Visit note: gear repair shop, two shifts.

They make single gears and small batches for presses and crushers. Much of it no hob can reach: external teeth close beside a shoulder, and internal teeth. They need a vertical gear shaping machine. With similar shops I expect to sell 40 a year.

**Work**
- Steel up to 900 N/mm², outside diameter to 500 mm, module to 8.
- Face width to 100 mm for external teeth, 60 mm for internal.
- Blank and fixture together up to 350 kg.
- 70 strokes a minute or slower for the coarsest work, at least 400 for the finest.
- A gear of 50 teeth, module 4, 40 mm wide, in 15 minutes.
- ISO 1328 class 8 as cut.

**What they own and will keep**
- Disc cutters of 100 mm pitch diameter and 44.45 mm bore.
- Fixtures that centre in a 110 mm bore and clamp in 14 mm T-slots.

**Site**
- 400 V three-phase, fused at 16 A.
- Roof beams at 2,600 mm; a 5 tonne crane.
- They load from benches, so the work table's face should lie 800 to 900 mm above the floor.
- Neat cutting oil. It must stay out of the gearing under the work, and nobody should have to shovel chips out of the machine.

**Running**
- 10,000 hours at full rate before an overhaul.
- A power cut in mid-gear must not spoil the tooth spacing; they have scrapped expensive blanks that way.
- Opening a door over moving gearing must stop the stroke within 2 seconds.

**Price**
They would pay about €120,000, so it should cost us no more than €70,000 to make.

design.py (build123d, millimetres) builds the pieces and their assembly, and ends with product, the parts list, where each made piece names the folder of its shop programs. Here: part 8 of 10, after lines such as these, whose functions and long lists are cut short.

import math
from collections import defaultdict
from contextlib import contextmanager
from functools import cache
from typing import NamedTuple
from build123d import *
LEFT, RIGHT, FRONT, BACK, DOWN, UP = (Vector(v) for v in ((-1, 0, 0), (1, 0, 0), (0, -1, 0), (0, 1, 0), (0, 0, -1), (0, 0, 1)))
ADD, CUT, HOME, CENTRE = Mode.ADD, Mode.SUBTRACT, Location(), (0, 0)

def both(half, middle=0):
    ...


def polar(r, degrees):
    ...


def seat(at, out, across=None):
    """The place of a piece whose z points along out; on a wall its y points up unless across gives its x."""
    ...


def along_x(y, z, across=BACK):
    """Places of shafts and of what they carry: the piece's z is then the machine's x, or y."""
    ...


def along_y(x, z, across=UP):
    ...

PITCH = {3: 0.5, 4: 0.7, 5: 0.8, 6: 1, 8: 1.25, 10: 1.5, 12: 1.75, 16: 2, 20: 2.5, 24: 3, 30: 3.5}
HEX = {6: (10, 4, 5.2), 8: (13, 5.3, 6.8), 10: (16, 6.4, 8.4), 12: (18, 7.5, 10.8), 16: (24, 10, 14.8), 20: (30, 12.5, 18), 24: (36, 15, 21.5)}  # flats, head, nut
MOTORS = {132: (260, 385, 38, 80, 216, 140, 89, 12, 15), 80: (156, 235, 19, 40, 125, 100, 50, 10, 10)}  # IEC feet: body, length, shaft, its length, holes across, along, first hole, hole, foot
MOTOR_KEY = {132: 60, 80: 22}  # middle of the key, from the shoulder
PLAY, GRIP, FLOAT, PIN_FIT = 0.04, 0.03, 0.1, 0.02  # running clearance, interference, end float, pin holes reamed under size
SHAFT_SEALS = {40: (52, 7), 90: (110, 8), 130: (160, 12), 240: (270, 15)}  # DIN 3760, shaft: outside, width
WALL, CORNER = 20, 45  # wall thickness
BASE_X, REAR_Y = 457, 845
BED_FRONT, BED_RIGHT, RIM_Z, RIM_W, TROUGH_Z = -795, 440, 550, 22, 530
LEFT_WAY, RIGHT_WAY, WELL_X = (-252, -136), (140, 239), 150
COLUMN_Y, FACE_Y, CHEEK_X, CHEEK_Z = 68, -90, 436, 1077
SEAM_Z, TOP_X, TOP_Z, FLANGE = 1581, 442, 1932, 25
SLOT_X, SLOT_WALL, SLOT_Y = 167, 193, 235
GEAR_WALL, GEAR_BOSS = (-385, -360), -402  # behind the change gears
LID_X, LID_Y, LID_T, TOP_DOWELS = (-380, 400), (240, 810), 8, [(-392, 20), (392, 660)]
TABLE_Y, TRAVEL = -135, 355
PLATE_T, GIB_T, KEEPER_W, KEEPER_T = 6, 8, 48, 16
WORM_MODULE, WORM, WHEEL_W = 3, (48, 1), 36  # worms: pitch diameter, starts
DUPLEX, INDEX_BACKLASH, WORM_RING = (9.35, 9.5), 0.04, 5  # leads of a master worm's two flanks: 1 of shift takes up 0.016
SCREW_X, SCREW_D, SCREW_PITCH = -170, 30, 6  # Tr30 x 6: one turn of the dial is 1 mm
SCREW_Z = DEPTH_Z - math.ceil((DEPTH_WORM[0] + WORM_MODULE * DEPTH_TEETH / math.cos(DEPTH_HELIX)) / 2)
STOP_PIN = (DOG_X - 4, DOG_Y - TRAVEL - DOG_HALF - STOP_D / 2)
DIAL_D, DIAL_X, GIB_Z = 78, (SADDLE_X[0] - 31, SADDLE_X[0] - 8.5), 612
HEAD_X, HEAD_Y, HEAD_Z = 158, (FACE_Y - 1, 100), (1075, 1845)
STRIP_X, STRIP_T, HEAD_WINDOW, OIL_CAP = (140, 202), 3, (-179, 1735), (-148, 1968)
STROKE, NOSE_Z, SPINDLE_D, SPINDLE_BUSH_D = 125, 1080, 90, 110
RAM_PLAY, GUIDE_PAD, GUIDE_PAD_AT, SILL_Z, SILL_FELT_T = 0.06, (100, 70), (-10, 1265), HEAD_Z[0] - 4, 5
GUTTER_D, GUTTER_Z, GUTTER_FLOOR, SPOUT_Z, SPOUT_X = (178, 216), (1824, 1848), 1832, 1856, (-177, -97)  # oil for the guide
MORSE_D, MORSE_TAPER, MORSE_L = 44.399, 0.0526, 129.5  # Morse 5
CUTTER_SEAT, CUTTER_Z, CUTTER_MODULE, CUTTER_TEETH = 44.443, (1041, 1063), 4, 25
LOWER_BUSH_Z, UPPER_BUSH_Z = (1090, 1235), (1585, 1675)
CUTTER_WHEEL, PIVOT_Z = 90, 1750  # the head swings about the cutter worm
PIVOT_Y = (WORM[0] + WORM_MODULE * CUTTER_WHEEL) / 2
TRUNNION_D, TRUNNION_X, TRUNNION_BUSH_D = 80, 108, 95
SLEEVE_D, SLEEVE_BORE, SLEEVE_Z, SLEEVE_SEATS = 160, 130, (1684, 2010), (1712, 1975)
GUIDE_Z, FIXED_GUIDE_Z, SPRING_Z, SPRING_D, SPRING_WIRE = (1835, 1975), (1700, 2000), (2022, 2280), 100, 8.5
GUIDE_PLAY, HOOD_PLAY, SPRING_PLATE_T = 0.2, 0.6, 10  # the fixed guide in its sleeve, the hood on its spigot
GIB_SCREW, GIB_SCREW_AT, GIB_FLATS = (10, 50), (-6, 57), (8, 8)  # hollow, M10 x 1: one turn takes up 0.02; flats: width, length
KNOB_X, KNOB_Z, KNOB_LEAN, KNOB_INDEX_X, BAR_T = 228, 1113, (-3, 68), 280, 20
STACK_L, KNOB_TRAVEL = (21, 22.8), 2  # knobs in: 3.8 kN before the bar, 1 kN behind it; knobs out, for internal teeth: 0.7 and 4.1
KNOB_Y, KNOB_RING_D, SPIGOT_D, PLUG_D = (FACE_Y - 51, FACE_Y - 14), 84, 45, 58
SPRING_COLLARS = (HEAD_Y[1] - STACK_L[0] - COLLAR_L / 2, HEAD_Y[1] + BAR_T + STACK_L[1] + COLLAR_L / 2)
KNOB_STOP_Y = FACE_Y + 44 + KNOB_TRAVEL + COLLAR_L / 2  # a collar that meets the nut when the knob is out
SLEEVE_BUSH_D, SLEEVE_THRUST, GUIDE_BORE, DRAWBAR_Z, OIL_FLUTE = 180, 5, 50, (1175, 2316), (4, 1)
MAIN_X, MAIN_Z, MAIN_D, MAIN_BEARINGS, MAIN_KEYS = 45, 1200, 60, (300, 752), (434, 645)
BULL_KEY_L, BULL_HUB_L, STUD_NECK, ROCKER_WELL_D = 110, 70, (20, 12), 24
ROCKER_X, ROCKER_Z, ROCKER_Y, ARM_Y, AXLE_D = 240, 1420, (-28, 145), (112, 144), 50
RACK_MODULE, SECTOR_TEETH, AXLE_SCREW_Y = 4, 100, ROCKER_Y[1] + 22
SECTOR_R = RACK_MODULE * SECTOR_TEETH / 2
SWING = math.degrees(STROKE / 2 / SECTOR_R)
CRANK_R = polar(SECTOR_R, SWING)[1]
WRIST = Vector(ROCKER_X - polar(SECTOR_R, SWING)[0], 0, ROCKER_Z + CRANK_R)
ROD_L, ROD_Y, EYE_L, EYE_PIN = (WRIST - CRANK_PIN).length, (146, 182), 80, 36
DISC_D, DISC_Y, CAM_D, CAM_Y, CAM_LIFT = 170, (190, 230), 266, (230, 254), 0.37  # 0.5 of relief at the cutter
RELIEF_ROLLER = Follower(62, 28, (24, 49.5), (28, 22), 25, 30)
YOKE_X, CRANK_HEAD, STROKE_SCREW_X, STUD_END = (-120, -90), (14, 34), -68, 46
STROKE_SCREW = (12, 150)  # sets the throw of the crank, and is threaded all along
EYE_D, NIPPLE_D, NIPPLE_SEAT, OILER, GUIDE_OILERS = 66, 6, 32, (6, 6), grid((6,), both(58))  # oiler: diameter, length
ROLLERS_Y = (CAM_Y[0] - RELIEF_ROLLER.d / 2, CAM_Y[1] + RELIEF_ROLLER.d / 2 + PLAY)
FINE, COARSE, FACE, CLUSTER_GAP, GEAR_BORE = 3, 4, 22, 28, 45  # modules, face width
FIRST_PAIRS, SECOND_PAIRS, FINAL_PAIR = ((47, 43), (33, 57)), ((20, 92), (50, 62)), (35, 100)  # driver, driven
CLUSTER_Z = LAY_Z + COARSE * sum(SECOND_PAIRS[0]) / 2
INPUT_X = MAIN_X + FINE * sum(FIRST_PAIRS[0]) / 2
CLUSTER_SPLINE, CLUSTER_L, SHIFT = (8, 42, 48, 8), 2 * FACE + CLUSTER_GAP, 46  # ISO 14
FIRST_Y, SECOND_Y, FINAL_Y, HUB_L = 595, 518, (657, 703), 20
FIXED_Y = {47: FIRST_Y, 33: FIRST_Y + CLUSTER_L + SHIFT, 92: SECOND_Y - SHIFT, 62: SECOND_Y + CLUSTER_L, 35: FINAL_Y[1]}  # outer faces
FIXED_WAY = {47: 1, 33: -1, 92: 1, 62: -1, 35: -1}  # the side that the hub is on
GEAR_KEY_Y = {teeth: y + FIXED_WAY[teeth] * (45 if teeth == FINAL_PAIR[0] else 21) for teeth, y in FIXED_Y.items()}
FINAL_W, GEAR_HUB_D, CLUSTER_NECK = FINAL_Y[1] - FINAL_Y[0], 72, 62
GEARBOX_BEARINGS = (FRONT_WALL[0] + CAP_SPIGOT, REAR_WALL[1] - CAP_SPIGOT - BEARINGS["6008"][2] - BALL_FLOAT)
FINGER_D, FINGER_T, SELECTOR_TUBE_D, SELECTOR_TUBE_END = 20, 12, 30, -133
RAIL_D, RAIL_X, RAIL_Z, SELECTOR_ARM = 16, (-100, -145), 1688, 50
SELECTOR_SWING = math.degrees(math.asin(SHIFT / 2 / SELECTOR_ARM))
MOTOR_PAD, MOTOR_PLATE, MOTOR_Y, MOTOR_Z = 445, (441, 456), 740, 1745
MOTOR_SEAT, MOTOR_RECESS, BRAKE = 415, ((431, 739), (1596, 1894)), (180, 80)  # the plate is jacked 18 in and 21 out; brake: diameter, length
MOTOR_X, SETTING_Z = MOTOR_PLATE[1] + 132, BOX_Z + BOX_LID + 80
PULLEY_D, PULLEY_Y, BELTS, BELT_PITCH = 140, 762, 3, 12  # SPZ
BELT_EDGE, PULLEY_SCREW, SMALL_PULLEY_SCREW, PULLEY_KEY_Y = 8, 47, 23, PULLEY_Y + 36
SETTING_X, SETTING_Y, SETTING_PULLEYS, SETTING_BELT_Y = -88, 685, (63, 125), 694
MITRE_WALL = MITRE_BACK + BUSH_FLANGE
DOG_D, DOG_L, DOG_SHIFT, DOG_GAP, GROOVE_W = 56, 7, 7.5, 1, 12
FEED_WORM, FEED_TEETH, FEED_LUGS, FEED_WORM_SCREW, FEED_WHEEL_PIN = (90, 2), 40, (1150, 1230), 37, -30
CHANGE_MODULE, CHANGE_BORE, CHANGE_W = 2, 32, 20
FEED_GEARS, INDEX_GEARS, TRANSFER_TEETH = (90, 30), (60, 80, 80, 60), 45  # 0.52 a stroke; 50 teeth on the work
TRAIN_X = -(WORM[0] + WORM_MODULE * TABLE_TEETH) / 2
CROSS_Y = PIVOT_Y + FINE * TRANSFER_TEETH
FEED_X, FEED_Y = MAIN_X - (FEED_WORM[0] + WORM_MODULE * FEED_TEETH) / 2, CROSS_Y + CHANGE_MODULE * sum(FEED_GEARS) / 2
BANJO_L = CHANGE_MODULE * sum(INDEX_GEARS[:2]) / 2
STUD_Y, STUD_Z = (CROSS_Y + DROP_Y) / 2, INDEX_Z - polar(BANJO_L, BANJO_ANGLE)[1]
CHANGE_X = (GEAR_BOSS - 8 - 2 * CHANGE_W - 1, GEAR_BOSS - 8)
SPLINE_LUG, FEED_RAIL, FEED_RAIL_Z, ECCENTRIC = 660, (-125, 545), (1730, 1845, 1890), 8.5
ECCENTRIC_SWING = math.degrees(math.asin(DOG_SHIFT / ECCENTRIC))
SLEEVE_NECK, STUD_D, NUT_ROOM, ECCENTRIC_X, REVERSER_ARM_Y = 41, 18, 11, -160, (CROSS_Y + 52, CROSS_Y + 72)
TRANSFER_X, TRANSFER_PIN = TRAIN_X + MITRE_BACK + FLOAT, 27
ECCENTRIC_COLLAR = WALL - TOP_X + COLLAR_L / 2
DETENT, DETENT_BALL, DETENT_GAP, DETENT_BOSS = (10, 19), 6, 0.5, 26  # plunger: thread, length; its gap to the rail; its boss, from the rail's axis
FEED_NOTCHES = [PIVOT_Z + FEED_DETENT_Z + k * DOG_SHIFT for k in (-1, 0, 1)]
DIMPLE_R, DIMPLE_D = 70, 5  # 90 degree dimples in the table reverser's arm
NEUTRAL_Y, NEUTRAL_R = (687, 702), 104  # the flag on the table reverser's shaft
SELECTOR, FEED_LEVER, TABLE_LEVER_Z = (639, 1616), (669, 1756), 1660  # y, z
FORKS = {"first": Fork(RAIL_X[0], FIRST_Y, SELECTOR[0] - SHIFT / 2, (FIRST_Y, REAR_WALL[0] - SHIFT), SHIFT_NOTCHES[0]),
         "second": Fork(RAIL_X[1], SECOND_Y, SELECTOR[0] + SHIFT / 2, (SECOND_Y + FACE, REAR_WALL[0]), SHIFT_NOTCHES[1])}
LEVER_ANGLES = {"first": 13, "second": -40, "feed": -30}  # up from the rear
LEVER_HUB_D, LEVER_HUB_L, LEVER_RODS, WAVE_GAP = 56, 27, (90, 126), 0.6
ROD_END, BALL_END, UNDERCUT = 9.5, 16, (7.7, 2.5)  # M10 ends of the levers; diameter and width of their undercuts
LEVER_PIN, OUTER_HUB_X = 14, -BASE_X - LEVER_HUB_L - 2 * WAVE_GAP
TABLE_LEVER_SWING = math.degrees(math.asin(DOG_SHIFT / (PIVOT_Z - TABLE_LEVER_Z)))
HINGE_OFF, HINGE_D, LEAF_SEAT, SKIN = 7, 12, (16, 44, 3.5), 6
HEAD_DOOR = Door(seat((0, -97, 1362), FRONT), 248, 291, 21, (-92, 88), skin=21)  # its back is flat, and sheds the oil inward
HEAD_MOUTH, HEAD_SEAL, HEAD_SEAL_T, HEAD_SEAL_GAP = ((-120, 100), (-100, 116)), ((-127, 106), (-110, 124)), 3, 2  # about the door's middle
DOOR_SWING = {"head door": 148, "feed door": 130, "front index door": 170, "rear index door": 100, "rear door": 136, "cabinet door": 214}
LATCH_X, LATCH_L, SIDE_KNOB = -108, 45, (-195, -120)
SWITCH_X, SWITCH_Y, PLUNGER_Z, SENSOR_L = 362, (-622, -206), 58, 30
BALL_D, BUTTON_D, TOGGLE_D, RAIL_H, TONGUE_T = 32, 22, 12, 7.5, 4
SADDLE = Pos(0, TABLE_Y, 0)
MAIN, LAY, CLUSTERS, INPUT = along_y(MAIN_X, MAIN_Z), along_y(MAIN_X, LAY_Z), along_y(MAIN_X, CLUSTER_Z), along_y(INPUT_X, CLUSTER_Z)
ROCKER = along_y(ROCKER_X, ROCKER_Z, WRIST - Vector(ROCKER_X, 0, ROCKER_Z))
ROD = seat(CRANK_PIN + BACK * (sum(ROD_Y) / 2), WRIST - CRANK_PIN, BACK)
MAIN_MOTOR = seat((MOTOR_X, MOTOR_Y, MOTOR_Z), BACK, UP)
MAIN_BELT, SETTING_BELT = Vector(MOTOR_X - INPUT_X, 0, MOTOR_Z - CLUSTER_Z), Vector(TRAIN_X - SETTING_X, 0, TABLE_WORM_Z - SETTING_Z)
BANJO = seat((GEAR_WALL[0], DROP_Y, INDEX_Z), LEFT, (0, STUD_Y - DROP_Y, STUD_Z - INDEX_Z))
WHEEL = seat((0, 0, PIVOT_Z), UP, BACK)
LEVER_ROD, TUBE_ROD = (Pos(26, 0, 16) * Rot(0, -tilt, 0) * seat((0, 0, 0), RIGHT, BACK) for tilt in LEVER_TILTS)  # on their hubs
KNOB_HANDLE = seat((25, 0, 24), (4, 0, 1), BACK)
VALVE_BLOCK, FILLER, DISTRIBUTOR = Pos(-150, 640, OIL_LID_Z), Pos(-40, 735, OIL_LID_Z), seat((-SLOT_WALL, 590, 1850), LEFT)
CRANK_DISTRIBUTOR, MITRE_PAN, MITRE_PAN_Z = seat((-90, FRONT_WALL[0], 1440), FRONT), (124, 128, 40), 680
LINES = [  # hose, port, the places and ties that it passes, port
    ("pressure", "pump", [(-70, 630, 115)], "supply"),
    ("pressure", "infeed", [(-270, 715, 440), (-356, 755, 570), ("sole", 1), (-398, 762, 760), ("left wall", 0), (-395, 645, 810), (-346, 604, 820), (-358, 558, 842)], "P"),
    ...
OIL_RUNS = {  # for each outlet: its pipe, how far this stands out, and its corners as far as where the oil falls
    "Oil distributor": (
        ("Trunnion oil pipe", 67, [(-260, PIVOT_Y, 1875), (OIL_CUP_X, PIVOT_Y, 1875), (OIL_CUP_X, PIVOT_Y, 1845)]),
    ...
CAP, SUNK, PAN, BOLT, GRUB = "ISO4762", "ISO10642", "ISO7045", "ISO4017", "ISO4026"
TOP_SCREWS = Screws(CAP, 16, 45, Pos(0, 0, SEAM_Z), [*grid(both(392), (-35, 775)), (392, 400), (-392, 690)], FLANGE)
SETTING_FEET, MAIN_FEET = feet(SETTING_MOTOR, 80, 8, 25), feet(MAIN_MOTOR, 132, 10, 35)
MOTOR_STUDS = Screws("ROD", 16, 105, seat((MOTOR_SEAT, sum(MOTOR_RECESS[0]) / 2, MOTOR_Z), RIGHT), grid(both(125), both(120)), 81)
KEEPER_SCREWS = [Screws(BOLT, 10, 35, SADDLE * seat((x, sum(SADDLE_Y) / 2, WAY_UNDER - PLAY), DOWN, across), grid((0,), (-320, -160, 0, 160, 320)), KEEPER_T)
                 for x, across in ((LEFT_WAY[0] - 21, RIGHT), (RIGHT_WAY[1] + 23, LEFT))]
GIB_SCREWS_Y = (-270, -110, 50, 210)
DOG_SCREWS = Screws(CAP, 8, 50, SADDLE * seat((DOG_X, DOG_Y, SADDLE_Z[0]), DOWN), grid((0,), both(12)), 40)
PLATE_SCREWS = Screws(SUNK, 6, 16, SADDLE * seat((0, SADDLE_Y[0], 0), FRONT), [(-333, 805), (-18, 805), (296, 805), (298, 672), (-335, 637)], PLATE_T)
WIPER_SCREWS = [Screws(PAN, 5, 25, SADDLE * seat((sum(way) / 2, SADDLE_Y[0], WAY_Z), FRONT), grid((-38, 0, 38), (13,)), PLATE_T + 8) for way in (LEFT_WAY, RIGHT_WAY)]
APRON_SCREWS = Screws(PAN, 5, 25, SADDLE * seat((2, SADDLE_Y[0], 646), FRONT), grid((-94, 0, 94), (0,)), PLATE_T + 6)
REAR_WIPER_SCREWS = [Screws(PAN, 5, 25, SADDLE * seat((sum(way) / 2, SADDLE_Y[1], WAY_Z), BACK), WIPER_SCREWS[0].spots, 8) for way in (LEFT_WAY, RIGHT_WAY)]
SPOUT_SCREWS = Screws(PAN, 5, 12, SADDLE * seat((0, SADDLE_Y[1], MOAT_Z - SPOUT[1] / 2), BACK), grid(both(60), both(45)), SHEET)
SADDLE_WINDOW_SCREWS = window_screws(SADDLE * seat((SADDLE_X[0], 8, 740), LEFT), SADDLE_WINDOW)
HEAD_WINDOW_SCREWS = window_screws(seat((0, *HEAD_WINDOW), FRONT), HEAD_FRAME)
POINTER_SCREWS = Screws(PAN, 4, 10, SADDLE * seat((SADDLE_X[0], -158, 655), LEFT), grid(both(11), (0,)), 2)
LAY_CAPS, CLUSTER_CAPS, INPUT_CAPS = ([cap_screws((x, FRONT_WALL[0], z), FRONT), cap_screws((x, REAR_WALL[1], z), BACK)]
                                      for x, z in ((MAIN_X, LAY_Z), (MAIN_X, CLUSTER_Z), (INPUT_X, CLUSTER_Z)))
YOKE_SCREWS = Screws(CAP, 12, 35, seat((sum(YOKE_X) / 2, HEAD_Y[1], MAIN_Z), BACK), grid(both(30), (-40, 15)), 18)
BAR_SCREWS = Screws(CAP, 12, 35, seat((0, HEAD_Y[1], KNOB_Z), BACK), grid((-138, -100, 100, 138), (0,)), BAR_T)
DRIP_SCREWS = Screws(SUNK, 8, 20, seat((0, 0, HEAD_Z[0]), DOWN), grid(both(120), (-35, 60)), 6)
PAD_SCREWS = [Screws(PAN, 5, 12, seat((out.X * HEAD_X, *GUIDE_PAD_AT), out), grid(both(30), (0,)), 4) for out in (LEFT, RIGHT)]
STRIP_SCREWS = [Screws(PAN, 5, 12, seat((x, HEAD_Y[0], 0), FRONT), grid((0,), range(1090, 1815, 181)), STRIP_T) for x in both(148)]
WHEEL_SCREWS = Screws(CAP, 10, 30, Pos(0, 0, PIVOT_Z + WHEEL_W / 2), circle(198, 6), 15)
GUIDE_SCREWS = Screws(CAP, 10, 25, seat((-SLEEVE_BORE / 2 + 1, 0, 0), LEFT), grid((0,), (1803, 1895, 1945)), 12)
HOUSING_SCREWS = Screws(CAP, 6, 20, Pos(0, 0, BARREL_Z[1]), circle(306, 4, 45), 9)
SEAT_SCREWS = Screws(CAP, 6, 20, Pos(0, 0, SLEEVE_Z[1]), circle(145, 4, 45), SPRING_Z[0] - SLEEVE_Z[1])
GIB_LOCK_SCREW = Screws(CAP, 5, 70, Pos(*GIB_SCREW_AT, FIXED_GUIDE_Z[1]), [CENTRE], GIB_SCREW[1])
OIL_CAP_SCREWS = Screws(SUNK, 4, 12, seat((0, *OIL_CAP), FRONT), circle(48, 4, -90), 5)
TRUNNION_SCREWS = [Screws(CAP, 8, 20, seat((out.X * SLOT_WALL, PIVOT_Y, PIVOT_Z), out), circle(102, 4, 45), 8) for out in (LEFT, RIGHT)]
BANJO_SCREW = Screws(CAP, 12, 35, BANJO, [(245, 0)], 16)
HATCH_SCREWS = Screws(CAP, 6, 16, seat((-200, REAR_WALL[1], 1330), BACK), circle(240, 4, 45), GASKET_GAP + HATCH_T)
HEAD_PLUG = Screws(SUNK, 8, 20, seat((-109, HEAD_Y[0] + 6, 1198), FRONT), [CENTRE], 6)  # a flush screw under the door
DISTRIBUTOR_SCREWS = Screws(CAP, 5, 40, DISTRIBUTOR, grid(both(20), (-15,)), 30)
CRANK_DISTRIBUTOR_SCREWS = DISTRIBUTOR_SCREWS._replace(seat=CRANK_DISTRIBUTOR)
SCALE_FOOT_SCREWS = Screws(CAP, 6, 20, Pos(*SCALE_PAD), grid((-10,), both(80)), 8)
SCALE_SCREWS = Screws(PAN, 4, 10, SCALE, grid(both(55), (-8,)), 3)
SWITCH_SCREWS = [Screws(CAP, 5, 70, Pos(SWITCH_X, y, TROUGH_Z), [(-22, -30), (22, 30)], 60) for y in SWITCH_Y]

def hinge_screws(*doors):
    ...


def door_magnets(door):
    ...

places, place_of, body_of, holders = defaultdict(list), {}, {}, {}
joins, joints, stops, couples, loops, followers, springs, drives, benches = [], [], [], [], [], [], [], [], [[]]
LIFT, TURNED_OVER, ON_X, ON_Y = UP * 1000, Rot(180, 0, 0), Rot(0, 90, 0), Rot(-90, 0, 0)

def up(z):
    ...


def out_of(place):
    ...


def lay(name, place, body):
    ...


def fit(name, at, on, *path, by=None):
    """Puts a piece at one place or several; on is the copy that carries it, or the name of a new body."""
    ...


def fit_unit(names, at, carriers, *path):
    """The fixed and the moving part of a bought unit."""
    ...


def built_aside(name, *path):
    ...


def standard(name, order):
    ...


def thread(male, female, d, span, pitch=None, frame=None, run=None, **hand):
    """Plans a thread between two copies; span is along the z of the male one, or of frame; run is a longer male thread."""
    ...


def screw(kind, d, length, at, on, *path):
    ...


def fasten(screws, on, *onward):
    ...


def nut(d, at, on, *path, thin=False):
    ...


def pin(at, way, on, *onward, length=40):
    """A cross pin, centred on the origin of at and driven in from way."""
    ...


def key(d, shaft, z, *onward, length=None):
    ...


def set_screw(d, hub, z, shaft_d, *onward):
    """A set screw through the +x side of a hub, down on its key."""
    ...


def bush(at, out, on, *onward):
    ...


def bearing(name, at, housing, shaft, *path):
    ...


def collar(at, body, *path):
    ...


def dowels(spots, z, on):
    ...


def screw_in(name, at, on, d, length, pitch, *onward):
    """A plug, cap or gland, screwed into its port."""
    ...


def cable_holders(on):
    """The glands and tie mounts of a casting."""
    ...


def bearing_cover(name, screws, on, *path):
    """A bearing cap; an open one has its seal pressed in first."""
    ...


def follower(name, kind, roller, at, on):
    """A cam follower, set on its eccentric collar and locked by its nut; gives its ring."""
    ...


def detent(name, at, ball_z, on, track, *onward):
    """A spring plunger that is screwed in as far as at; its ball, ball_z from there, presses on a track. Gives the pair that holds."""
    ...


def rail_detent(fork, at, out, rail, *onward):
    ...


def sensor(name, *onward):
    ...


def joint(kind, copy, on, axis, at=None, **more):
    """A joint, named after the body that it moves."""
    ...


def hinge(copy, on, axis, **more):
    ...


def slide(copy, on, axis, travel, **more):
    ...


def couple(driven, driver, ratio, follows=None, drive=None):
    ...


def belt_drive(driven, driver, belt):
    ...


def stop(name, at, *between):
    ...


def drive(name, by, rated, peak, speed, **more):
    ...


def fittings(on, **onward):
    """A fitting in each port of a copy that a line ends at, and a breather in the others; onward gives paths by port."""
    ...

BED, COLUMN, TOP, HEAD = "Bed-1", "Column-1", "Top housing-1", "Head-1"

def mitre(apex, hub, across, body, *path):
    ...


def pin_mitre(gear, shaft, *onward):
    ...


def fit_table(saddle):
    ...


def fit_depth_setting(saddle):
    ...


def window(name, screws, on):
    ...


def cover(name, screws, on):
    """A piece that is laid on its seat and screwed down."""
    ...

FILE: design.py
def fit_saddle():
    cover("Scale foot", SCALE_FOOT_SCREWS, BED)
    cover("Saddle scale", SCALE_SCREWS, BED)
    with built_aside("saddle", FRONT * 1100):
        saddle = fit("Saddle", SADDLE, "saddle")
        fit_table(saddle)
        fit_depth_setting(saddle)
        fit("Gib", SADDLE * Pos(LEFT_WAY[0], 0, GIB_Z), saddle, DOWN * 40)
        tips = [SADDLE * seat((LEFT_WAY[0] - GIB_T + 2, y, GIB_Z), LEFT) for y in GIB_SCREWS_Y]
        screw(GRUB, 10, 40, [tip * up(40) for tip in tips], saddle, LEFT * 45)
        nut(10, [tip * up(30) for tip in tips], saddle, LEFT * 15, thin=True)
        for screws in KEEPER_SCREWS:
            cover("Keeper", screws, saddle)
        dog = cover("Trip dog", DOG_SCREWS, saddle)
        cover("Saddle plate", PLATE_SCREWS, saddle)
        for screws in WIPER_SCREWS:
            fit("Wiper felt", screws.seat, saddle, FRONT * 10)
            cover("Wiper plate", screws, saddle)
        for screws in REAR_WIPER_SCREWS:
            for name in ("Wiper felt", "Wiper plate"):
                fit(name, screws.seat * up(-PLATE_T), saddle, BACK * 20)
            fasten(screws, saddle)
        cover("Chip spout", SPOUT_SCREWS, saddle)
        fit("Apron", APRON_SCREWS.seat, saddle, FRONT * 10)
        cover("Apron strip", APRON_SCREWS, saddle)
        window("Saddle", SADDLE_WINDOW_SCREWS, saddle)
        cover("Pointer", POINTER_SCREWS, saddle)
    slide(saddle, "infeed", BACK, (-TRAVEL - TABLE_Y, -TABLE_Y), at=(SCREW_X, TABLE_Y, SCREW_Z))
    stop("saddle", -TRAVEL - TABLE_Y, dog, fit("Stop pin", Pos(*STOP_PIN, TROUGH_Z), BED, UP * 30, by="press"))
    stop("saddle", -TABLE_Y, "Nut tube-1", "Saddle screw-1")
    for end, screws in zip(("front", "rear"), SWITCH_SCREWS):
        case, plunger = fit_unit(("Limit switch", "Switch plunger"), screws.seat, (BED, f"{end} limit"), UP * 25, RIGHT * 200)
        fasten(screws, BED, UP * 10, RIGHT * 200)
        slide(plunger, case, RIGHT, (0, 5), at=(screws.seat * Pos(-25, 0, PLUNGER_Z)).position)
        followers.append({"joint": f"{end} limit", "between": [plunger, dog], "toward": -1})


def fit_cutter_spindle():
    fit("Lower spindle bush", up(LOWER_BUSH_Z[0]), HEAD, DOWN * 170, by="press")
    fit("Shaft seal 90", up(LOWER_BUSH_Z[0] - SHAFT_SEALS[SPINDLE_D][1]), HEAD, DOWN * 20, by="press")
    fit("Upper spindle bush", up(UPPER_BUSH_Z[0]), HEAD, UP * 310, by="press")
    fit("Sleeve bush", up(SLEEVE_SEATS[0]), HEAD, UP * 210, by="press")
    with built_aside("guide sleeve", UP * 210):
        sleeve = fit("Guide sleeve", HOME, "cutter")
        wheel = fit("Cutter wheel", WHEEL, sleeve, DOWN * 90)
        fasten(WHEEL_SCREWS, sleeve)
        fit("Fixed guide", Pos(LEFT * GUIDE_PLAY / 2), sleeve, UP * 320)
        fasten(GUIDE_SCREWS, sleeve)
        fit("Oil gutter", HOME, sleeve, UP * 200, by="press")
    with built_aside("guide housing", UP * 140):
        housing = fit("Guide housing", HOME, HEAD)
        fit("Sleeve bush", up(SLEEVE_SEATS[1]) * TURNED_OVER, housing, DOWN * 130, by="press")
        cover("Oil cap", OIL_CAP_SCREWS, housing)
    fasten(HOUSING_SCREWS, HEAD)
    with built_aside("cutter spindle", LIFT):
        spindle = fit("Cutter spindle", up(NOSE_Z), "stroke")
        key(GUIDE_BORE, spindle, sum(GUIDE_Z) / 2 - NOSE_Z)
        fit("Sliding guide", up(GUIDE_Z[0]), spindle, UP * 150)
        adapter = fit("Cutter adapter", up(NOSE_Z), spindle, DOWN * 140)
        thread(fit("Drawbar", up(DRAWBAR_Z[0]), spindle, LIFT), adapter, 20, (0, NOSE_Z + MORSE_L - DRAWBAR_Z[0]))
        fit("Guide washer", up(GUIDE_Z[1]), spindle, UP * 350)
        thread("Drawbar-1", nut(20, up(GUIDE_Z[1] + 10), spindle, UP * 350), 20, (GUIDE_Z[1] - 10, DRAWBAR_Z[1]), frame=HOME)
        nut(20, up(GUIDE_Z[1] + 10 + HEX[20][2]), spindle, UP * 350)
    gib = fit("Guide gib", HOME, sleeve, UP * 350)
    spring_seat = fit("Spring seat", SEAT_SCREWS.seat, sleeve, UP * 320)
    fit("Ball oiler", [Pos(*spot, SPRING_Z[0]) for spot in GUIDE_OILERS], spring_seat, UP * 15, by="press")
    fasten(SEAT_SCREWS, sleeve)
    setter = fit("Gib screw", GIB_LOCK_SCREW.seat, gib, UP * 30)
    thread(setter, spring_seat, GIB_SCREW[0], [z - FIXED_GUIDE_Z[1] for z in (SLEEVE_Z[1], SPRING_Z[0])], 1, run=(0, GIB_SCREW[1] - GIB_FLATS[1]))
    fasten(GIB_LOCK_SCREW, gib)
    nut(20, up(SPRING_Z[1] - SPRING_PLATE_T) * TURNED_OVER, spindle, UP * 70)
    spring = fit("Balance spring", up(SPRING_Z[0]), sleeve, UP * 300)
    fit("Spring plate", up(SPRING_Z[1]), spindle, UP * 50)
    nut(20, up(SPRING_Z[1] + SPRING_PLATE_T), spindle, UP * 30)
    fit("Cutter", up(CUTTER_Z[0]), spindle, DOWN * 40)
    clamp = fit("Cutter nut", up(CUTTER_Z[0]) * TURNED_OVER, spindle, DOWN * 20)
    thread(adapter, clamp, 30, (0, 14), 1.5, place_of[clamp])
    hinge(wheel, HEAD, UP)
    slide(spindle, sleeve, UP, (-STROKE, 0))
    springs.append({"copy": spring, "from": ["cutter", UP * SPRING_Z[0]], "to": ["stroke", UP * SPRING_Z[1]]})


def fit_head():
    """The head stands on packing on the table, between its guide pads, until the trunnions carry it."""
    fit("Sill felt", Pos(0, COLUMN_Y + WALL / 2, SILL_Z), COLUMN, UP * 5, FRONT * 200, by="glue")
    with built_aside("head", LIFT):
        fit("Head", HOME, "relief")
        for out in (LEFT, RIGHT):
            fit("Trunnion bush", seat((out.X * HEAD_X, PIVOT_Y, PIVOT_Z), out), HEAD, out * 50, by="press")
        fit("Head door seal", HEAD_DOOR.seat * up(-HEAD_SEAL_GAP), HEAD, FRONT * 20, by="glue")
        door = hang("Head door", "head door", HEAD_DOOR, HEAD)
        latch("head latch", HEAD_DOOR.seat * Pos(LATCH_X, 0, HEAD_DOOR.depth), door, RIGHT * 150, BACK * 150)
        cable_holders(HEAD)
        fit_cutter_spindle()
        yoke = cover("Roller yoke", YOKE_SCREWS, HEAD)
        rollers = [follower(f"{name} roller", "Relief follower", RELIEF_ROLLER, seat((YOKE_X[1], y, MAIN_Z), RIGHT), yoke)
                   for name, y in zip(("front", "rear"), ROLLERS_Y)]
        cover("Spring bar", BAR_SCREWS, HEAD)
        for screws in PAD_SCREWS:
            fit("Pad shim", screws.seat, HEAD, out_of(screws.seat) * 30)
            cover("Guide pad", screws, HEAD)
        window("Head", HEAD_WINDOW_SCREWS, HEAD)
        with built_aside("rocker", RIGHT * 200):
            rocker = fit("Rocker", ROCKER, "rocker")
            for y, out in ((ROCKER_Y[0] + 1, FRONT), (ROCKER_Y[1] - 51, BACK)):
                fit("Rocker bush", ROCKER * up(y), rocker, out * 60, by="press")
    fit("Rocker axle", ROCKER, COLUMN, BACK * 420, LIFT)
    screw(GRUB, 10, 40, Pos(ROCKER_X, AXLE_SCREW_Y, ROCKER_Z + (AXLE_D - PLAY) / 2 + 40), COLUMN, UP * 150)
    crank = MAIN * Pos(CRANK_R, 0, DISC_Y[0])
    with built_aside("connecting rod", UP * 110, BACK * 95, UP * 295, BACK * 50, LIFT):
        stud = fit("Rod stud", ROD, "rod")
        low, high = both(STUD_NECK[1] / 2, ROD_L / 2)
        for name, lock_name, place, run, hand in (("Rod eye", standard("Thin nut M24", "ISO4035 M24"), ROD, (STUD_END, low), {}),
                                                  ("Upper rod eye", "Left-hand nut", ROD * up(ROD_L) * TURNED_OVER, (high, ROD_L - STUD_END), {"left": True})):
            lock = fit(lock_name, place * up(EYE_L) * Rot(0, 0, 90), stud, out_of(place) * -50)
            thread(stud, lock, 24, (EYE_L, EYE_L + 12), frame=place, run=run, **hand)
            eye = fit(name, place, stud, out_of(place) * -40)
            thread(stud, eye, 24, (STUD_END - 9, EYE_L), frame=place, run=run, **hand)
            fit("Eye bush", place * ON_X * up((ROD_Y[0] - ROD_Y[1]) / 2), eye, BACK * 40, by="press")
            screw_in("Grease nipple", place * seat(BACK * NIPPLE_SEAT, BACK), eye, NIPPLE_D, 5, 1)
        fit("Crank sleeve", crank * TURNED_OVER, "crank", BACK * 50)
        bolt = fit("Crank bolt", crank, "crank", BACK * 80)
        thread("Stroke screw-1", bolt, STROKE_SCREW[0], both(18, STROKE_SCREW_X - CRANK_R), run=(-STROKE_SCREW[1], 0))
        nut(24, crank * TURNED_OVER * up(DISC_Y[0] - ROD_Y[0] + FLOAT), "crank", FRONT * 35)
    fit("Wrist pin", along_y(WRIST.X, WRIST.Z), rocker, BACK * 120, LIFT, by="press")
    fasten(HEAD_PLUG, HEAD)
    fit("Drip plate", DRIP_SCREWS.seat, HEAD, FRONT * 200)
    fasten(DRIP_SCREWS, HEAD, DOWN * 25, FRONT * 900)
    for screws, place in zip(STRIP_SCREWS, (STRIP_SCREWS[0].seat * up(STRIP_T) * Rot(0, 180, 0), STRIP_SCREWS[1].seat)):
        fit("Gap strip", place, HEAD, FRONT * 150)
        fasten(screws, HEAD)
    hinge(HEAD, "frame", RIGHT, at=(0, PIVOT_Y, PIVOT_Z), range=list(both(math.degrees(CAM_LIFT / (PIVOT_Z - MAIN_Z)))))
    hinge(rocker, COLUMN, BACK, range=[-2 * SWING, 0])
    hinge(stud, "crank", BACK)
    loops.append({"between": ["rod", "rocker"], "at": WRIST + BACK * (sum(ROD_Y) / 2), "axis": BACK})
    couple("Cutter spindle-1", rocker, math.radians(SECTOR_R))
    followers.append({"joint": "relief", "between": [rollers[0], "Relief cam-1"], "toward": 1})


def fit_relief_springs():
    stacks = (("Disc springs", HEAD_Y[1] - STACK_L[0], STACK_L[0]), ("Rear disc springs", HEAD_Y[1] + BAR_T, STACK_L[1]))
    from_cheek = (UP * 60, BACK * 235, LIFT)
    for side, x, lean, collar_y, (name, stack_y, length) in zip(("left", "right"), both(KNOB_X), KNOB_LEAN, SPRING_COLLARS, stacks):
        axis, body, way = along_y(x, KNOB_Z) * Rot(0, 0, -lean), f"{side} spring knob", (UP * 60, BACK * 130, LIFT)
        guide = fit("Spring nut", seat((x, FACE_Y, KNOB_Z), FRONT), COLUMN, FRONT * 50, by="press")
        pin(Pos(x * KNOB_INDEX_X / KNOB_X, FACE_Y + 10, KNOB_Z), FRONT, COLUMN)  # the index that the knob is set by
        outer_stop = collar(axis * up(KNOB_STOP_Y) * Rot(0, 0, 90), body, *from_cheek)
        stack = fit(name, axis * up(stack_y), body, *way)
        collar(axis * up(collar_y), body, *way)
        spindle = fit("Spring screw", axis, body, FRONT * 280)
        thread(spindle, guide, 30, (FACE_Y - 14, FACE_Y + 44))
        outward = Plane(axis).y_dir * math.copysign(1, x)
        pin(place_of[outer_stop], outward, spindle, UP * 60, outward * -45, *from_cheek[1:])
        pin(axis * up(collar_y), Plane(axis).x_dir, spindle, way[0], RIGHT * 20 * (x > 0) + way[1], LIFT)
        knob = fit("Spring knob", axis * up(KNOB_Y[1]) * TURNED_OVER, spindle, FRONT * 45)
        pin(place_of[knob] * up(LEVER_PIN), Plane(axis).y_dir, spindle, FRONT * 50, length=55)
        handle = place_of[knob] * KNOB_HANDLE
        thread(fit("Knob handle", handle, knob, out_of(handle) * 20, FRONT * 100), knob, 10, (-ROD_END, 0))
        turn = 360 * KNOB_TRAVEL / PITCH[30]
        joint("screw", knob, COLUMN, BACK, pitch=PITCH[30], range=[-turn, 0])
        stop(body, 0, knob, guide)
        stop(body, -turn, outer_stop, guide)
        far, near = sorted((stack_y, stack_y + length), key=lambda y: -abs(y - collar_y))
        springs.append({"copy": stack, "from": [body, (x, near, KNOB_Z)], "to": ["relief", (x, far, KNOB_Z)]})


def gearbox_bearings(shaft, caps, housing, rear_cap="Blind cap"):
    for y, screws, cap, onward in zip(GEARBOX_BEARINGS, caps, ("Blind cap", rear_cap), ((LIFT,), ())):
        bearing("6008", place_of[shaft] * up(y), housing, shaft, out_of(screws.seat) * (25 if onward else 130), *onward)
        bearing_cover(cap, screws, housing, out_of(screws.seat) * (10 if onward else 130), *onward)
        fasten(screws, housing, *onward)
    hinge(shaft, housing, BACK, at=(place_of[shaft] * up(SECOND_Y)).position)


def geared_shaft(name, axis, gears, *path):
    """Keyed gears, by their teeth, are held in line while the shaft is pushed through them from the rear."""
    copies = {teeth: fit(gear, axis * up(FIXED_Y[teeth]) * (HOME if FIXED_WAY[teeth] > 0 else TURNED_OVER), name.lower(), *path) for teeth, gear in gears.items()}
    with built_aside(name.lower(), BACK * 550):
        shaft = fit(name, axis, name.lower())
        for teeth in gears:
            key(GEAR_BORE, shaft, GEAR_KEY_Y[teeth])
    for teeth, gear in copies.items():
        set_screw(8, gear, (FINAL_W if teeth == FINAL_PAIR[0] else FACE) + HUB_L / 2, GEAR_BORE)
    return shaft


def fit_lay_shaft():
    shaft = geared_shaft("Lay shaft", LAY, {SECOND_PAIRS[0][1]: "Slow lay gear", SECOND_PAIRS[1][1]: "Fast lay gear", FINAL_PAIR[0]: "Lay pinion"}, LIFT)
    gearbox_bearings(shaft, LAY_CAPS, COLUMN, "Open cap")
    couple("Lay pinion-1", "Bull gear-1", -FINAL_PAIR[1] / FINAL_PAIR[0])


def fit_crank_oiling():
    with built_aside("crank oil distributor", FRONT * 10, LIFT):
        unit = fit("Crank oil distributor", CRANK_DISTRIBUTOR, COLUMN)
        fittings(unit)
    fasten(CRANK_DISTRIBUTOR_SCREWS, COLUMN, FRONT * 15, LIFT)
    for name, *_ in OIL_RUNS["Crank oil distributor"]:
        fit(name, HOME, unit, FRONT * 12, *((UP * 80, BACK * 40) if "Front" in name else ()), LIFT, by="crimp")

def fit_top_housing():
    dowels(TOP_DOWELS, SEAM_Z, COLUMN)
    with built_aside("top housing", LIFT):
        cable_holders(fit("Top housing", HOME, COLUMN))
        for y in (CROSS_Y, FEED_Y):
            bush((GEAR_BOSS, y, PIVOT_Z), LEFT, TOP)
        bush((GEAR_WALL[1], CROSS_Y, PIVOT_Z), RIGHT, TOP, RIGHT * 20, LIFT)
        bush((-SLOT_WALL, CROSS_Y, PIVOT_Z), LEFT, TOP, LIFT)
        bush((TRAIN_X, CROSS_Y, PIVOT_Z - MITRE_WALL), UP, TOP)
        for out in (RIGHT, UP, DOWN):
            bush(Vector(FEED_X, FEED_Y, PIVOT_Z) - out * MITRE_WALL, out, TOP, BACK * 60, LIFT)
    for spot in TOP_SCREWS.spots:
        x, y = spot
        aisle = math.copysign(300, x) if y > 0 else (300 if x > 0 else -235)
        fasten(TOP_SCREWS._replace(spots=[spot]), TOP, UP * 60, RIGHT * (aisle - x), *([BACK * (400 - y)] if y < 0 else []), LIFT)
    axis = along_x(PIVOT_Y, PIVOT_Z, FRONT)
    with built_aside("cutter worm", BACK * 8, LEFT * 100, FRONT * 8, LEFT * 500):
        worm = fit("Cutter worm", axis, "cutter worm")
        for out in (LEFT, RIGHT):
            fit("Cutter worm ring", seat((out.X * (TRUNNION_X - WORM_RING), PIVOT_Y, PIVOT_Z), out), worm, out * 200)
    for screws, reach in zip(TRUNNION_SCREWS, (142, 160)):
        out = out_of(screws.seat)
        with built_aside(f"trunnion {len(places['Trunnion']) + 1}", out * reach, UP * 70, BACK * 200, LIFT):
            trunnion = fit("Trunnion", screws.seat, TOP)
            bearing("6205", screws.seat * up(TRUNNION_X - SLOT_WALL), trunnion, worm, out * -20)
        fasten(screws, TOP, out * (30 if out == LEFT else 60), BACK * 200, LIFT)
    gear = fit("Transfer gear", seat((TRANSFER_X + CHANGE_W, PIVOT_Y, PIVOT_Z), LEFT, BACK), worm, LEFT * 40, UP * 20, BACK * 200, LIFT)
    pin(place_of[gear] * up(TRANSFER_PIN), UP, worm, BACK * 200, LIFT)
    fit("Worm plug", seat((-BASE_X, PIVOT_Y, PIVOT_Z), LEFT), TOP, LEFT * 20, by="press")
    hinge(worm, TOP, RIGHT)
    couple("Cutter wheel-1", worm, WORM[1] / CUTTER_WHEEL)


def wave_washer(d, at, on):
    return fit(standard(f"Wave washer M{d}", f"DIN137 M{d}"), at, on, out_of(at) * 40)


def handle(hub, rod, socket=LEVER_ROD):
    """A lever's rod and ball on its hub."""
    place, length = place_of[hub] * socket, LEVER_RODS[rod == "Long lever"]
    lever = fit(rod, place, hub, out_of(place) * 15)
    ball = fit("Ball knob", place * up(length), lever, out_of(place) * 20)
    thread(lever, hub, 10, (-ROD_END, 0))
    thread(lever, ball, 10, (length, length + BALL_END))


def lever(at, shaft, washer_on, rod, axis, swing, held=None):
    """A pinned lever on a wave washer that takes up its end play; at is the face under the washer."""
    washer = wave_washer(20, at, washer_on)
    hub = fit("Lever hub", at * up(WAVE_GAP), shaft, out_of(at) * 40)
    pin(place_of[hub] * up(LEVER_PIN), Plane(at).y_dir, shaft, out_of(at) * 80, length=55)
    handle(hub, rod)
    hinge(hub, TOP, axis, range=sorted((0, swing)), holds_by=held or [washer, hub])


def reverser(name, axis):
    """A dog sleeve between two loose mitre gears, in gear with the one toward -z."""
    sleeve = fit("Dog sleeve", axis * up(-DOG_SHIFT), f"{name} sleeve")
    gears = [fit("Clutch gear", place, f"{name} {way} gear", out_of(place) * 20) for way, place in (("forward", axis * TURNED_OVER), ("reverse", axis))]
    for gear in gears:
        hinge(gear, TOP, out_of(axis))
    return sleeve, *gears


def fit_table_reverser():
    apex, axis = Vector(TRAIN_X, CROSS_Y, PIVOT_Z), along_x(CROSS_Y, PIVOT_Z, UP)
    crown = mitre(apex, DOWN, BACK, "index upright", UP * 35, BACK * 22, LIFT)
    pin_mitre(crown, "Index upright-1", RIGHT * 60, LIFT)
    with built_aside("table reverser", UP * 25, RIGHT * 20, BACK * 30, LIFT):
        sleeve, forward, reverse = reverser("table", axis * up(TRAIN_X))
    gear = fit("Transfer gear", along_x(CROSS_Y, PIVOT_Z) * up(TRANSFER_X), "cross shaft", BACK * 50, LIFT)
    shaft = fit("Cross shaft", axis, gear, LEFT * 300)
    pin(axis * up(TRANSFER_X + TRANSFER_PIN), UP, shaft)
    driver = pin(place_of[sleeve], BACK, sleeve, BACK * 10, LIFT)
    rock = along_y(TRAIN_X, TABLE_LEVER_Z) * Rot(0, 0, -TABLE_LEVER_SWING)
    arm = fit("Reverser arm", rock, "table lever", UP * 110, BACK * 40, LIFT)
    fit("Neutral flag", rock, arm, LIFT)
    spindle = fit("Reverser shaft", rock, arm, BACK * 520)
    pin(rock * up(sum(REVERSER_ARM_Y) / 2), Plane(rock).y_dir, spindle, RIGHT * 15, BACK * 100, LIFT)
    pin(rock * up(sum(NEUTRAL_Y) / 2), Plane(rock).y_dir, spindle, LIFT)
    sensor("table neutral", BACK * 10, RIGHT * 200, BACK * 150)
    plunger = seat((TRAIN_X, REVERSER_ARM_Y[1] + DETENT_GAP, TABLE_LEVER_Z + DIMPLE_R), BACK)
    held = detent("table lever detent", plunger, DETENT_BALL / math.sqrt(2) - DIMPLE_D / 2 - DETENT_GAP, TOP, arm, LIFT)
    lever(rock * up(REAR_Y), spindle, TOP, "Long lever", BACK, 2 * TABLE_LEVER_SWING, held)
    hinge(gear, TOP, RIGHT)
    slide(sleeve, shaft, RIGHT, (0, 2 * DOG_SHIFT))
    for at in (0, 2 * DOG_SHIFT):
        stop("table sleeve", at, driver, shaft)
    couple(sleeve, arm, DOG_SHIFT / TABLE_LEVER_SWING)
    couple("Transfer gear-1", gear, -1)
    couple(forward, sleeve, 1, drive="cross shaft")
    couple(crown, forward, -1)
    couple(reverse, crown, 1)


def fit_feed_reverser():
    apex, hatch = Vector(FEED_X, FEED_Y, PIVOT_Z), HATCH_SCREWS.seat.position
    crown = mitre(apex, LEFT, BACK, "feed shaft", LIFT)
    pin_mitre(crown, fit("Feed shaft", along_x(FEED_Y, PIVOT_Z), crown, LEFT * 380), LIFT)
    with built_aside("feed reverser", RIGHT * 85, LIFT):
        sleeve, forward, reverse = reverser("feed", Pos(apex))
        fork = fit("Feed fork", Pos(*FEED_RAIL, PIVOT_Z - DOG_SHIFT), "feed fork", BACK * 60)
    rail = fit("Feed rail", Pos(*FEED_RAIL), TOP, LIFT, by="press")
    held = rail_detent(fork, (*FEED_RAIL, FEED_NOTCHES[0]), RIGHT, rail, LIFT)
    to_hatch = (LEFT * 80, BACK * 160, UP * (hatch.Z - MAIN_Z), LEFT * 85, BACK * 400)
    wheel = fit("Feed wheel", Pos(FEED_X, FEED_Y, MAIN_Z), "feed upright", *to_hatch)
    upright = fit("Feed upright", Pos(FEED_X, FEED_Y), wheel, LIFT)
    pin(place_of[wheel] * up(FEED_WHEEL_PIN), BACK, upright, *to_hatch)
    driver = pin(place_of[sleeve], FRONT, sleeve, RIGHT * 70, LIFT)
    axis, way = along_x(*FEED_LEVER) * Rot(0, 0, LEVER_ANGLES["feed"]), (UP * 40, RIGHT * 90, LIFT)
    ring = collar(axis * up(ECCENTRIC_COLLAR) * Rot(0, 0, 90), "feed lever", *way)
    spindle = fit("Eccentric shaft", axis, ring, LEFT * 320)
    pin(place_of[ring], Plane(axis).y_dir, spindle, *way)
    lever(axis * up(-BASE_X) * TURNED_OVER, spindle, TOP, "Short lever", RIGHT, 2 * ECCENTRIC_SWING)
    hinge(wheel, TOP, UP)
    hinge(crown, TOP, RIGHT)
    slide(fork, TOP, UP, (0, 2 * DOG_SHIFT), holds_by=held)
    slide(sleeve, upright, UP, (0, 2 * DOG_SHIFT))
    for at in (0, 2 * DOG_SHIFT):
        stop("feed sleeve", at, driver, upright)
    crank_pin = along_x(*FEED_LEVER) * Pos(*polar(ECCENTRIC, -ECCENTRIC_SWING), ECCENTRIC_X + 6)
    loops.append({"between": ["feed fork", "feed lever"], "at": crank_pin.position, "axis": RIGHT, "type": "slot", "along": BACK})
    couple(sleeve, fork, 1)
    couple(wheel, "Feed worm-1", -FEED_WORM[1] / FEED_TEETH)
    couple(forward, sleeve, 1, drive="feed upright")
    couple(crown, forward, -1)
    couple(reverse, crown, 1)


def fit_gearbox():
    selector, clusters = along_x(*SELECTOR), {}
    shifts = (("second", RAIL_X[1], SECOND_Y, -1, SELECTOR_TUBE_D), ("first", RAIL_X[0], FIRST_Y, 1, 20))
    arms = [fit(f"{name.title()} arm", selector * up(x) * Rot(0, 0, 90 + way * SELECTOR_SWING), f"{name} lever", RIGHT * 80, LIFT) for name, x, _, way, _ in shifts]
    outer, inner = (selector * Rot(0, 0, LEVER_ANGLES[name]) for name, *_ in shifts)
    washer = wave_washer(30, outer * up(-BASE_X) * TURNED_OVER, TOP)
    tube = fit("Selector tube", place_of[washer] * up(WAVE_GAP), arms[0], LEFT * 340)
    handle(tube, "Long lever", TUBE_ROD)
    hinge(tube, TOP, RIGHT, range=[0, 2 * SELECTOR_SWING], holds_by=[washer, tube])
    spindle = fit("Selector shaft", inner, arms[1], LEFT * 420)
    lever(inner * up(OUTER_HUB_X + WAVE_GAP) * TURNED_OVER, spindle, tube, "Long lever", RIGHT, -2 * SELECTOR_SWING)
    for arm, (*_, d) in zip(arms, shifts):
        head = place_of[arm] * ON_Y * up((d - PLAY) / 2 + 8)
        screw(GRUB, 8, 8, head, arm, out_of(head) * 12, RIGHT * 90, LIFT)
    for arm, (name, x, y, way, _) in zip(arms, shifts):
        with built_aside(f"{name} cluster", UP * 20, RIGHT * 80, LIFT):
            clusters[name] = fit(f"{name.title()} cluster", CLUSTERS * up(y), f"{name} cluster")
            fork = fit(f"{name.title()} fork", Pos(x, 0, RAIL_Z), f"{name} fork", LEFT * 130)
        slide(clusters[name], "cluster shaft", BACK, sorted((0, way * SHIFT)))
        loops.append({"between": [f"{name} fork", f"{name} lever"], "at": (place_of[arm] * Pos(SELECTOR_ARM, 0)).position, "axis": RIGHT, "type": "slot", "along": UP})
        couple(clusters[name], fork, 1)
    for name, x, _, way, _ in shifts:
        fork, rail = f"{name.title()} fork-1", fit("Shift rail", along_y(x, RAIL_Z), TOP, BACK * 550, by="press")
        held = rail_detent(fork, (x, FORKS[name].detent, RAIL_Z), UP, rail, LIFT)
        slide(fork, TOP, BACK, sorted((0, way * SHIFT)), at=(x, SELECTOR[0], RAIL_Z), holds_by=held)
    gearbox_bearings(fit("Cluster shaft", CLUSTERS, "cluster shaft", BACK * 550), CLUSTER_CAPS, TOP)
    shaft = geared_shaft("Input shaft", INPUT, {FIRST_PAIRS[0][0]: "Fast input gear", FIRST_PAIRS[1][0]: "Slow input gear"}, RIGHT * 30, LIFT)
    gearbox_bearings(shaft, INPUT_CAPS, TOP, "Open cap")
    key(MOTORS[132][2], shaft, PULLEY_KEY_Y, BACK * 80)
    set_screw(8, fit("Main pulley", INPUT * up(PULLEY_Y), shaft, BACK * 100), PULLEY_SCREW, MOTORS[132][2], BACK * 60)
    couple(clusters["second"], "Fast lay gear-1", -SECOND_PAIRS[1][1] / SECOND_PAIRS[1][0], follows="cluster shaft")
    couple("Fast input gear-1", clusters["first"], -FIRST_PAIRS[0][1] / FIRST_PAIRS[0][0], drive="cluster shaft")


def fit_oiling():
    fit("Guide oil spout", along_x(0, SPOUT_Z), TOP, LEFT * 120, BACK * 400, LIFT, by="glue")
    fittings(TOP, **{"guide oil": (LEFT * 40, BACK * 400, LIFT)})
    with built_aside("oil distributor", LEFT * 20, LIFT):
        fittings(fit("Oil distributor", DISTRIBUTOR, TOP))
    fasten(DISTRIBUTOR_SCREWS, TOP, LEFT * 15, LIFT)
    for name, *_ in OIL_RUNS["Oil distributor"]:
        fit(name, HOME, "Oil distributor-1", *((LEFT * 25, BACK * 115) if "Trunnion" in name else (LEFT * 12,)), LIFT, by="crimp")
    lay_hoses(LINES[1:-1])


def fit_main_motor():
    fasten(MOTOR_STUDS, TOP)
    nut(16, [place * up(MOTOR_PLATE[0] - MOTOR_SEAT - 8) for place in MOTOR_STUDS.on(HOME)], TOP, RIGHT * 80, thin=True)
    with built_aside("main motor", RIGHT * 80):
        plate = fit("Motor plate", MOTOR_STUDS.seat, TOP)
        parts = fit_unit(("Main motor case", "Main motor shaft"), MAIN_MOTOR, (plate, "main motor"), RIGHT * 20)
        fasten(MAIN_FEET, plate, BACK * 300)
        key(MOTORS[132][2], parts[1], MOTOR_KEY[132])
        sheave = fit("Main pulley", MAIN_MOTOR * up(PULLEY_Y - MOTOR_Y), parts[1], BACK * 70)
        set_screw(8, sheave, PULLEY_SCREW, MOTORS[132][2])
    for place in MOTOR_STUDS.on(HOME):
        nut(16, place * up(MOTOR_PLATE[1] - MOTOR_SEAT), TOP, RIGHT * 42, UP * (place.position.Z - MOTOR_Z), RIGHT * 400)
    belts = [lay("Main belt", along_y(INPUT_X, CLUSTER_Z, MAIN_BELT) * up(PULLEY_Y + BELT_EDGE + k * BELT_PITCH), TOP) for k in range(BELTS)]
    belts.append(lay("Setting belt", along_y(SETTING_X, SETTING_Z, SETTING_BELT) * up(SETTING_BELT_Y + BELT_EDGE), TOP))
    benches[-1].append({"put": belts, "in_place": "wound"})
    hinge(parts[1], TOP, BACK)
    belt_drive(sheave, "Main pulley-1", belts[0])
    belt_drive("Setting pulley-1", "Table pulley-1", belts[-1])
    drive("crank", parts, 85, 190, 2700, brake=True)  # in top gear


def change_gear_on(shaft, teeth, outer=False):
    """A change gear and its spacer on the keyed end of a shaft."""
    key(CHANGE_BORE, shaft, sum(CHANGE_X) / 2, LEFT * 60)
    stack, x = [(f"Change gear {teeth}", CHANGE_W), ("Gear spacer", CHANGE_W + 1)], CHANGE_X[1]
    copies = {}
    for name, width in stack[::-1] if outer else stack:
        x -= width
        copies[name] = fit(name, place_of[shaft] * up(x), shaft, LEFT * 60)
    washer = fit("End washer", place_of[shaft] * up(x) * TURNED_OVER, shaft, LEFT * 20)
    screw(CAP, 10, 25, place_of[washer] * up(5), shaft, LEFT * 25)
    return copies[stack[0][0]]


def fit_change_gears():
    driver, driven = (change_gear_on(shaft, teeth) for shaft, teeth in zip(("Feed shaft-1", "Cross shaft-1"), FEED_GEARS))
    couple(driven, driver, -FEED_GEARS[0] / FEED_GEARS[1])
    axis, foot = along_x(STUD_Y, STUD_Z), BANJO * Pos(BANJO_L, 0)
    with built_aside("banjo", LEFT * 100):
        sleeve = fit("Stud sleeve", axis, "stud gears")
        key(CHANGE_BORE, sleeve, sum(CHANGE_X) / 2)
        b = fit(f"Change gear {INDEX_GEARS[1]}", axis * up(CHANGE_X[1] - CHANGE_W), sleeve, LEFT * 50)
        fit("Gear shim", axis * up(CHANGE_X[0] + CHANGE_W), sleeve, LEFT * 50)
        c = fit(f"Change gear {INDEX_GEARS[2]}", axis * up(CHANGE_X[0]), sleeve, LEFT * 50)
        stud = fit("Banjo stud", foot, COLUMN, LEFT * 80)
        fit("Banjo", BANJO, stud, RIGHT * 20)
        thread(stud, fit("Square nut", foot * up(1), stud, RIGHT * 15), 12, (1, 11))
    fasten(BANJO_SCREW, COLUMN)
    a, d = change_gear_on("Index shaft-1", INDEX_GEARS[0]), change_gear_on("Index shaft-2", INDEX_GEARS[3], outer=True)
    hinge(b, COLUMN, RIGHT)
    couple(b, a, -INDEX_GEARS[0] / INDEX_GEARS[1])
    couple(d, c, -INDEX_GEARS[2] / INDEX_GEARS[3])


def latch(name, at, door, *onward, spacer=False, grip="Latch knob"):
    knob, inward = fit(grip, at, name, out_of(at) * 60), out_of(at) * -60
    if spacer:
        fit("Latch spacer", at, knob, inward)
    tongue = fit("Latch tongue", at * up(-LATCH_L - FLOAT - TONGUE_T), knob, inward, *onward)
    lock = nut(6, place_of[tongue] * TURNED_OVER, knob, inward, *onward)
    thread(knob, lock, 6, (-LATCH_L - TONGUE_T - 7, -LATCH_L - TONGUE_T))
    hinge(knob, door, out_of(at), holds_by="hand")


def hang(piece, name, door, wall, labels=()):
    out, upward, knob = out_of(door.seat), Plane(door.seat).y_dir, door.knob
    holders[name, "switch"] = fit("Door switch", door.seat * Pos(*door_magnets(door)[1]), wall, out * 40)
    thread(holders[name, "switch"], wall, 12, (-20, -0.5), 1)
    leaves = [cover("Hinge leaf", screws, wall) for screws in hinge_screws(door)]
    with built_aside(name, out * 40):
        leaf = fit(piece, door.seat, name)
        if knob:
            thread(fit("Pull knob", door.seat * Pos(*knob, door.depth), leaf, out * 15), leaf, 8, (-12, 0))
        fit(standard("Door magnet", "MAGNET 12x4"), [door.seat * Pos(*at) for at in door_magnets(door)], leaf, out * -10, by="glue")
        for screws in labels:
            cover("Label", screws, leaf)
    for fixed, way in zip(leaves, (-upward, upward)):
        pin(place_of[fixed] * Pos(HINGE_OFF, 0, HINGE_OFF), way, fixed, out * 100, length=55)
    after = {} if knob else {"after": {"head latch": 90}}
    hinge(leaf, wall, upward, at=(door.seat * Pos(door.width / 2 + HINGE_OFF, 0, HINGE_OFF)).position, range=[0, DOOR_SWING[name]], holds_by="hand", **after)
    return leaf
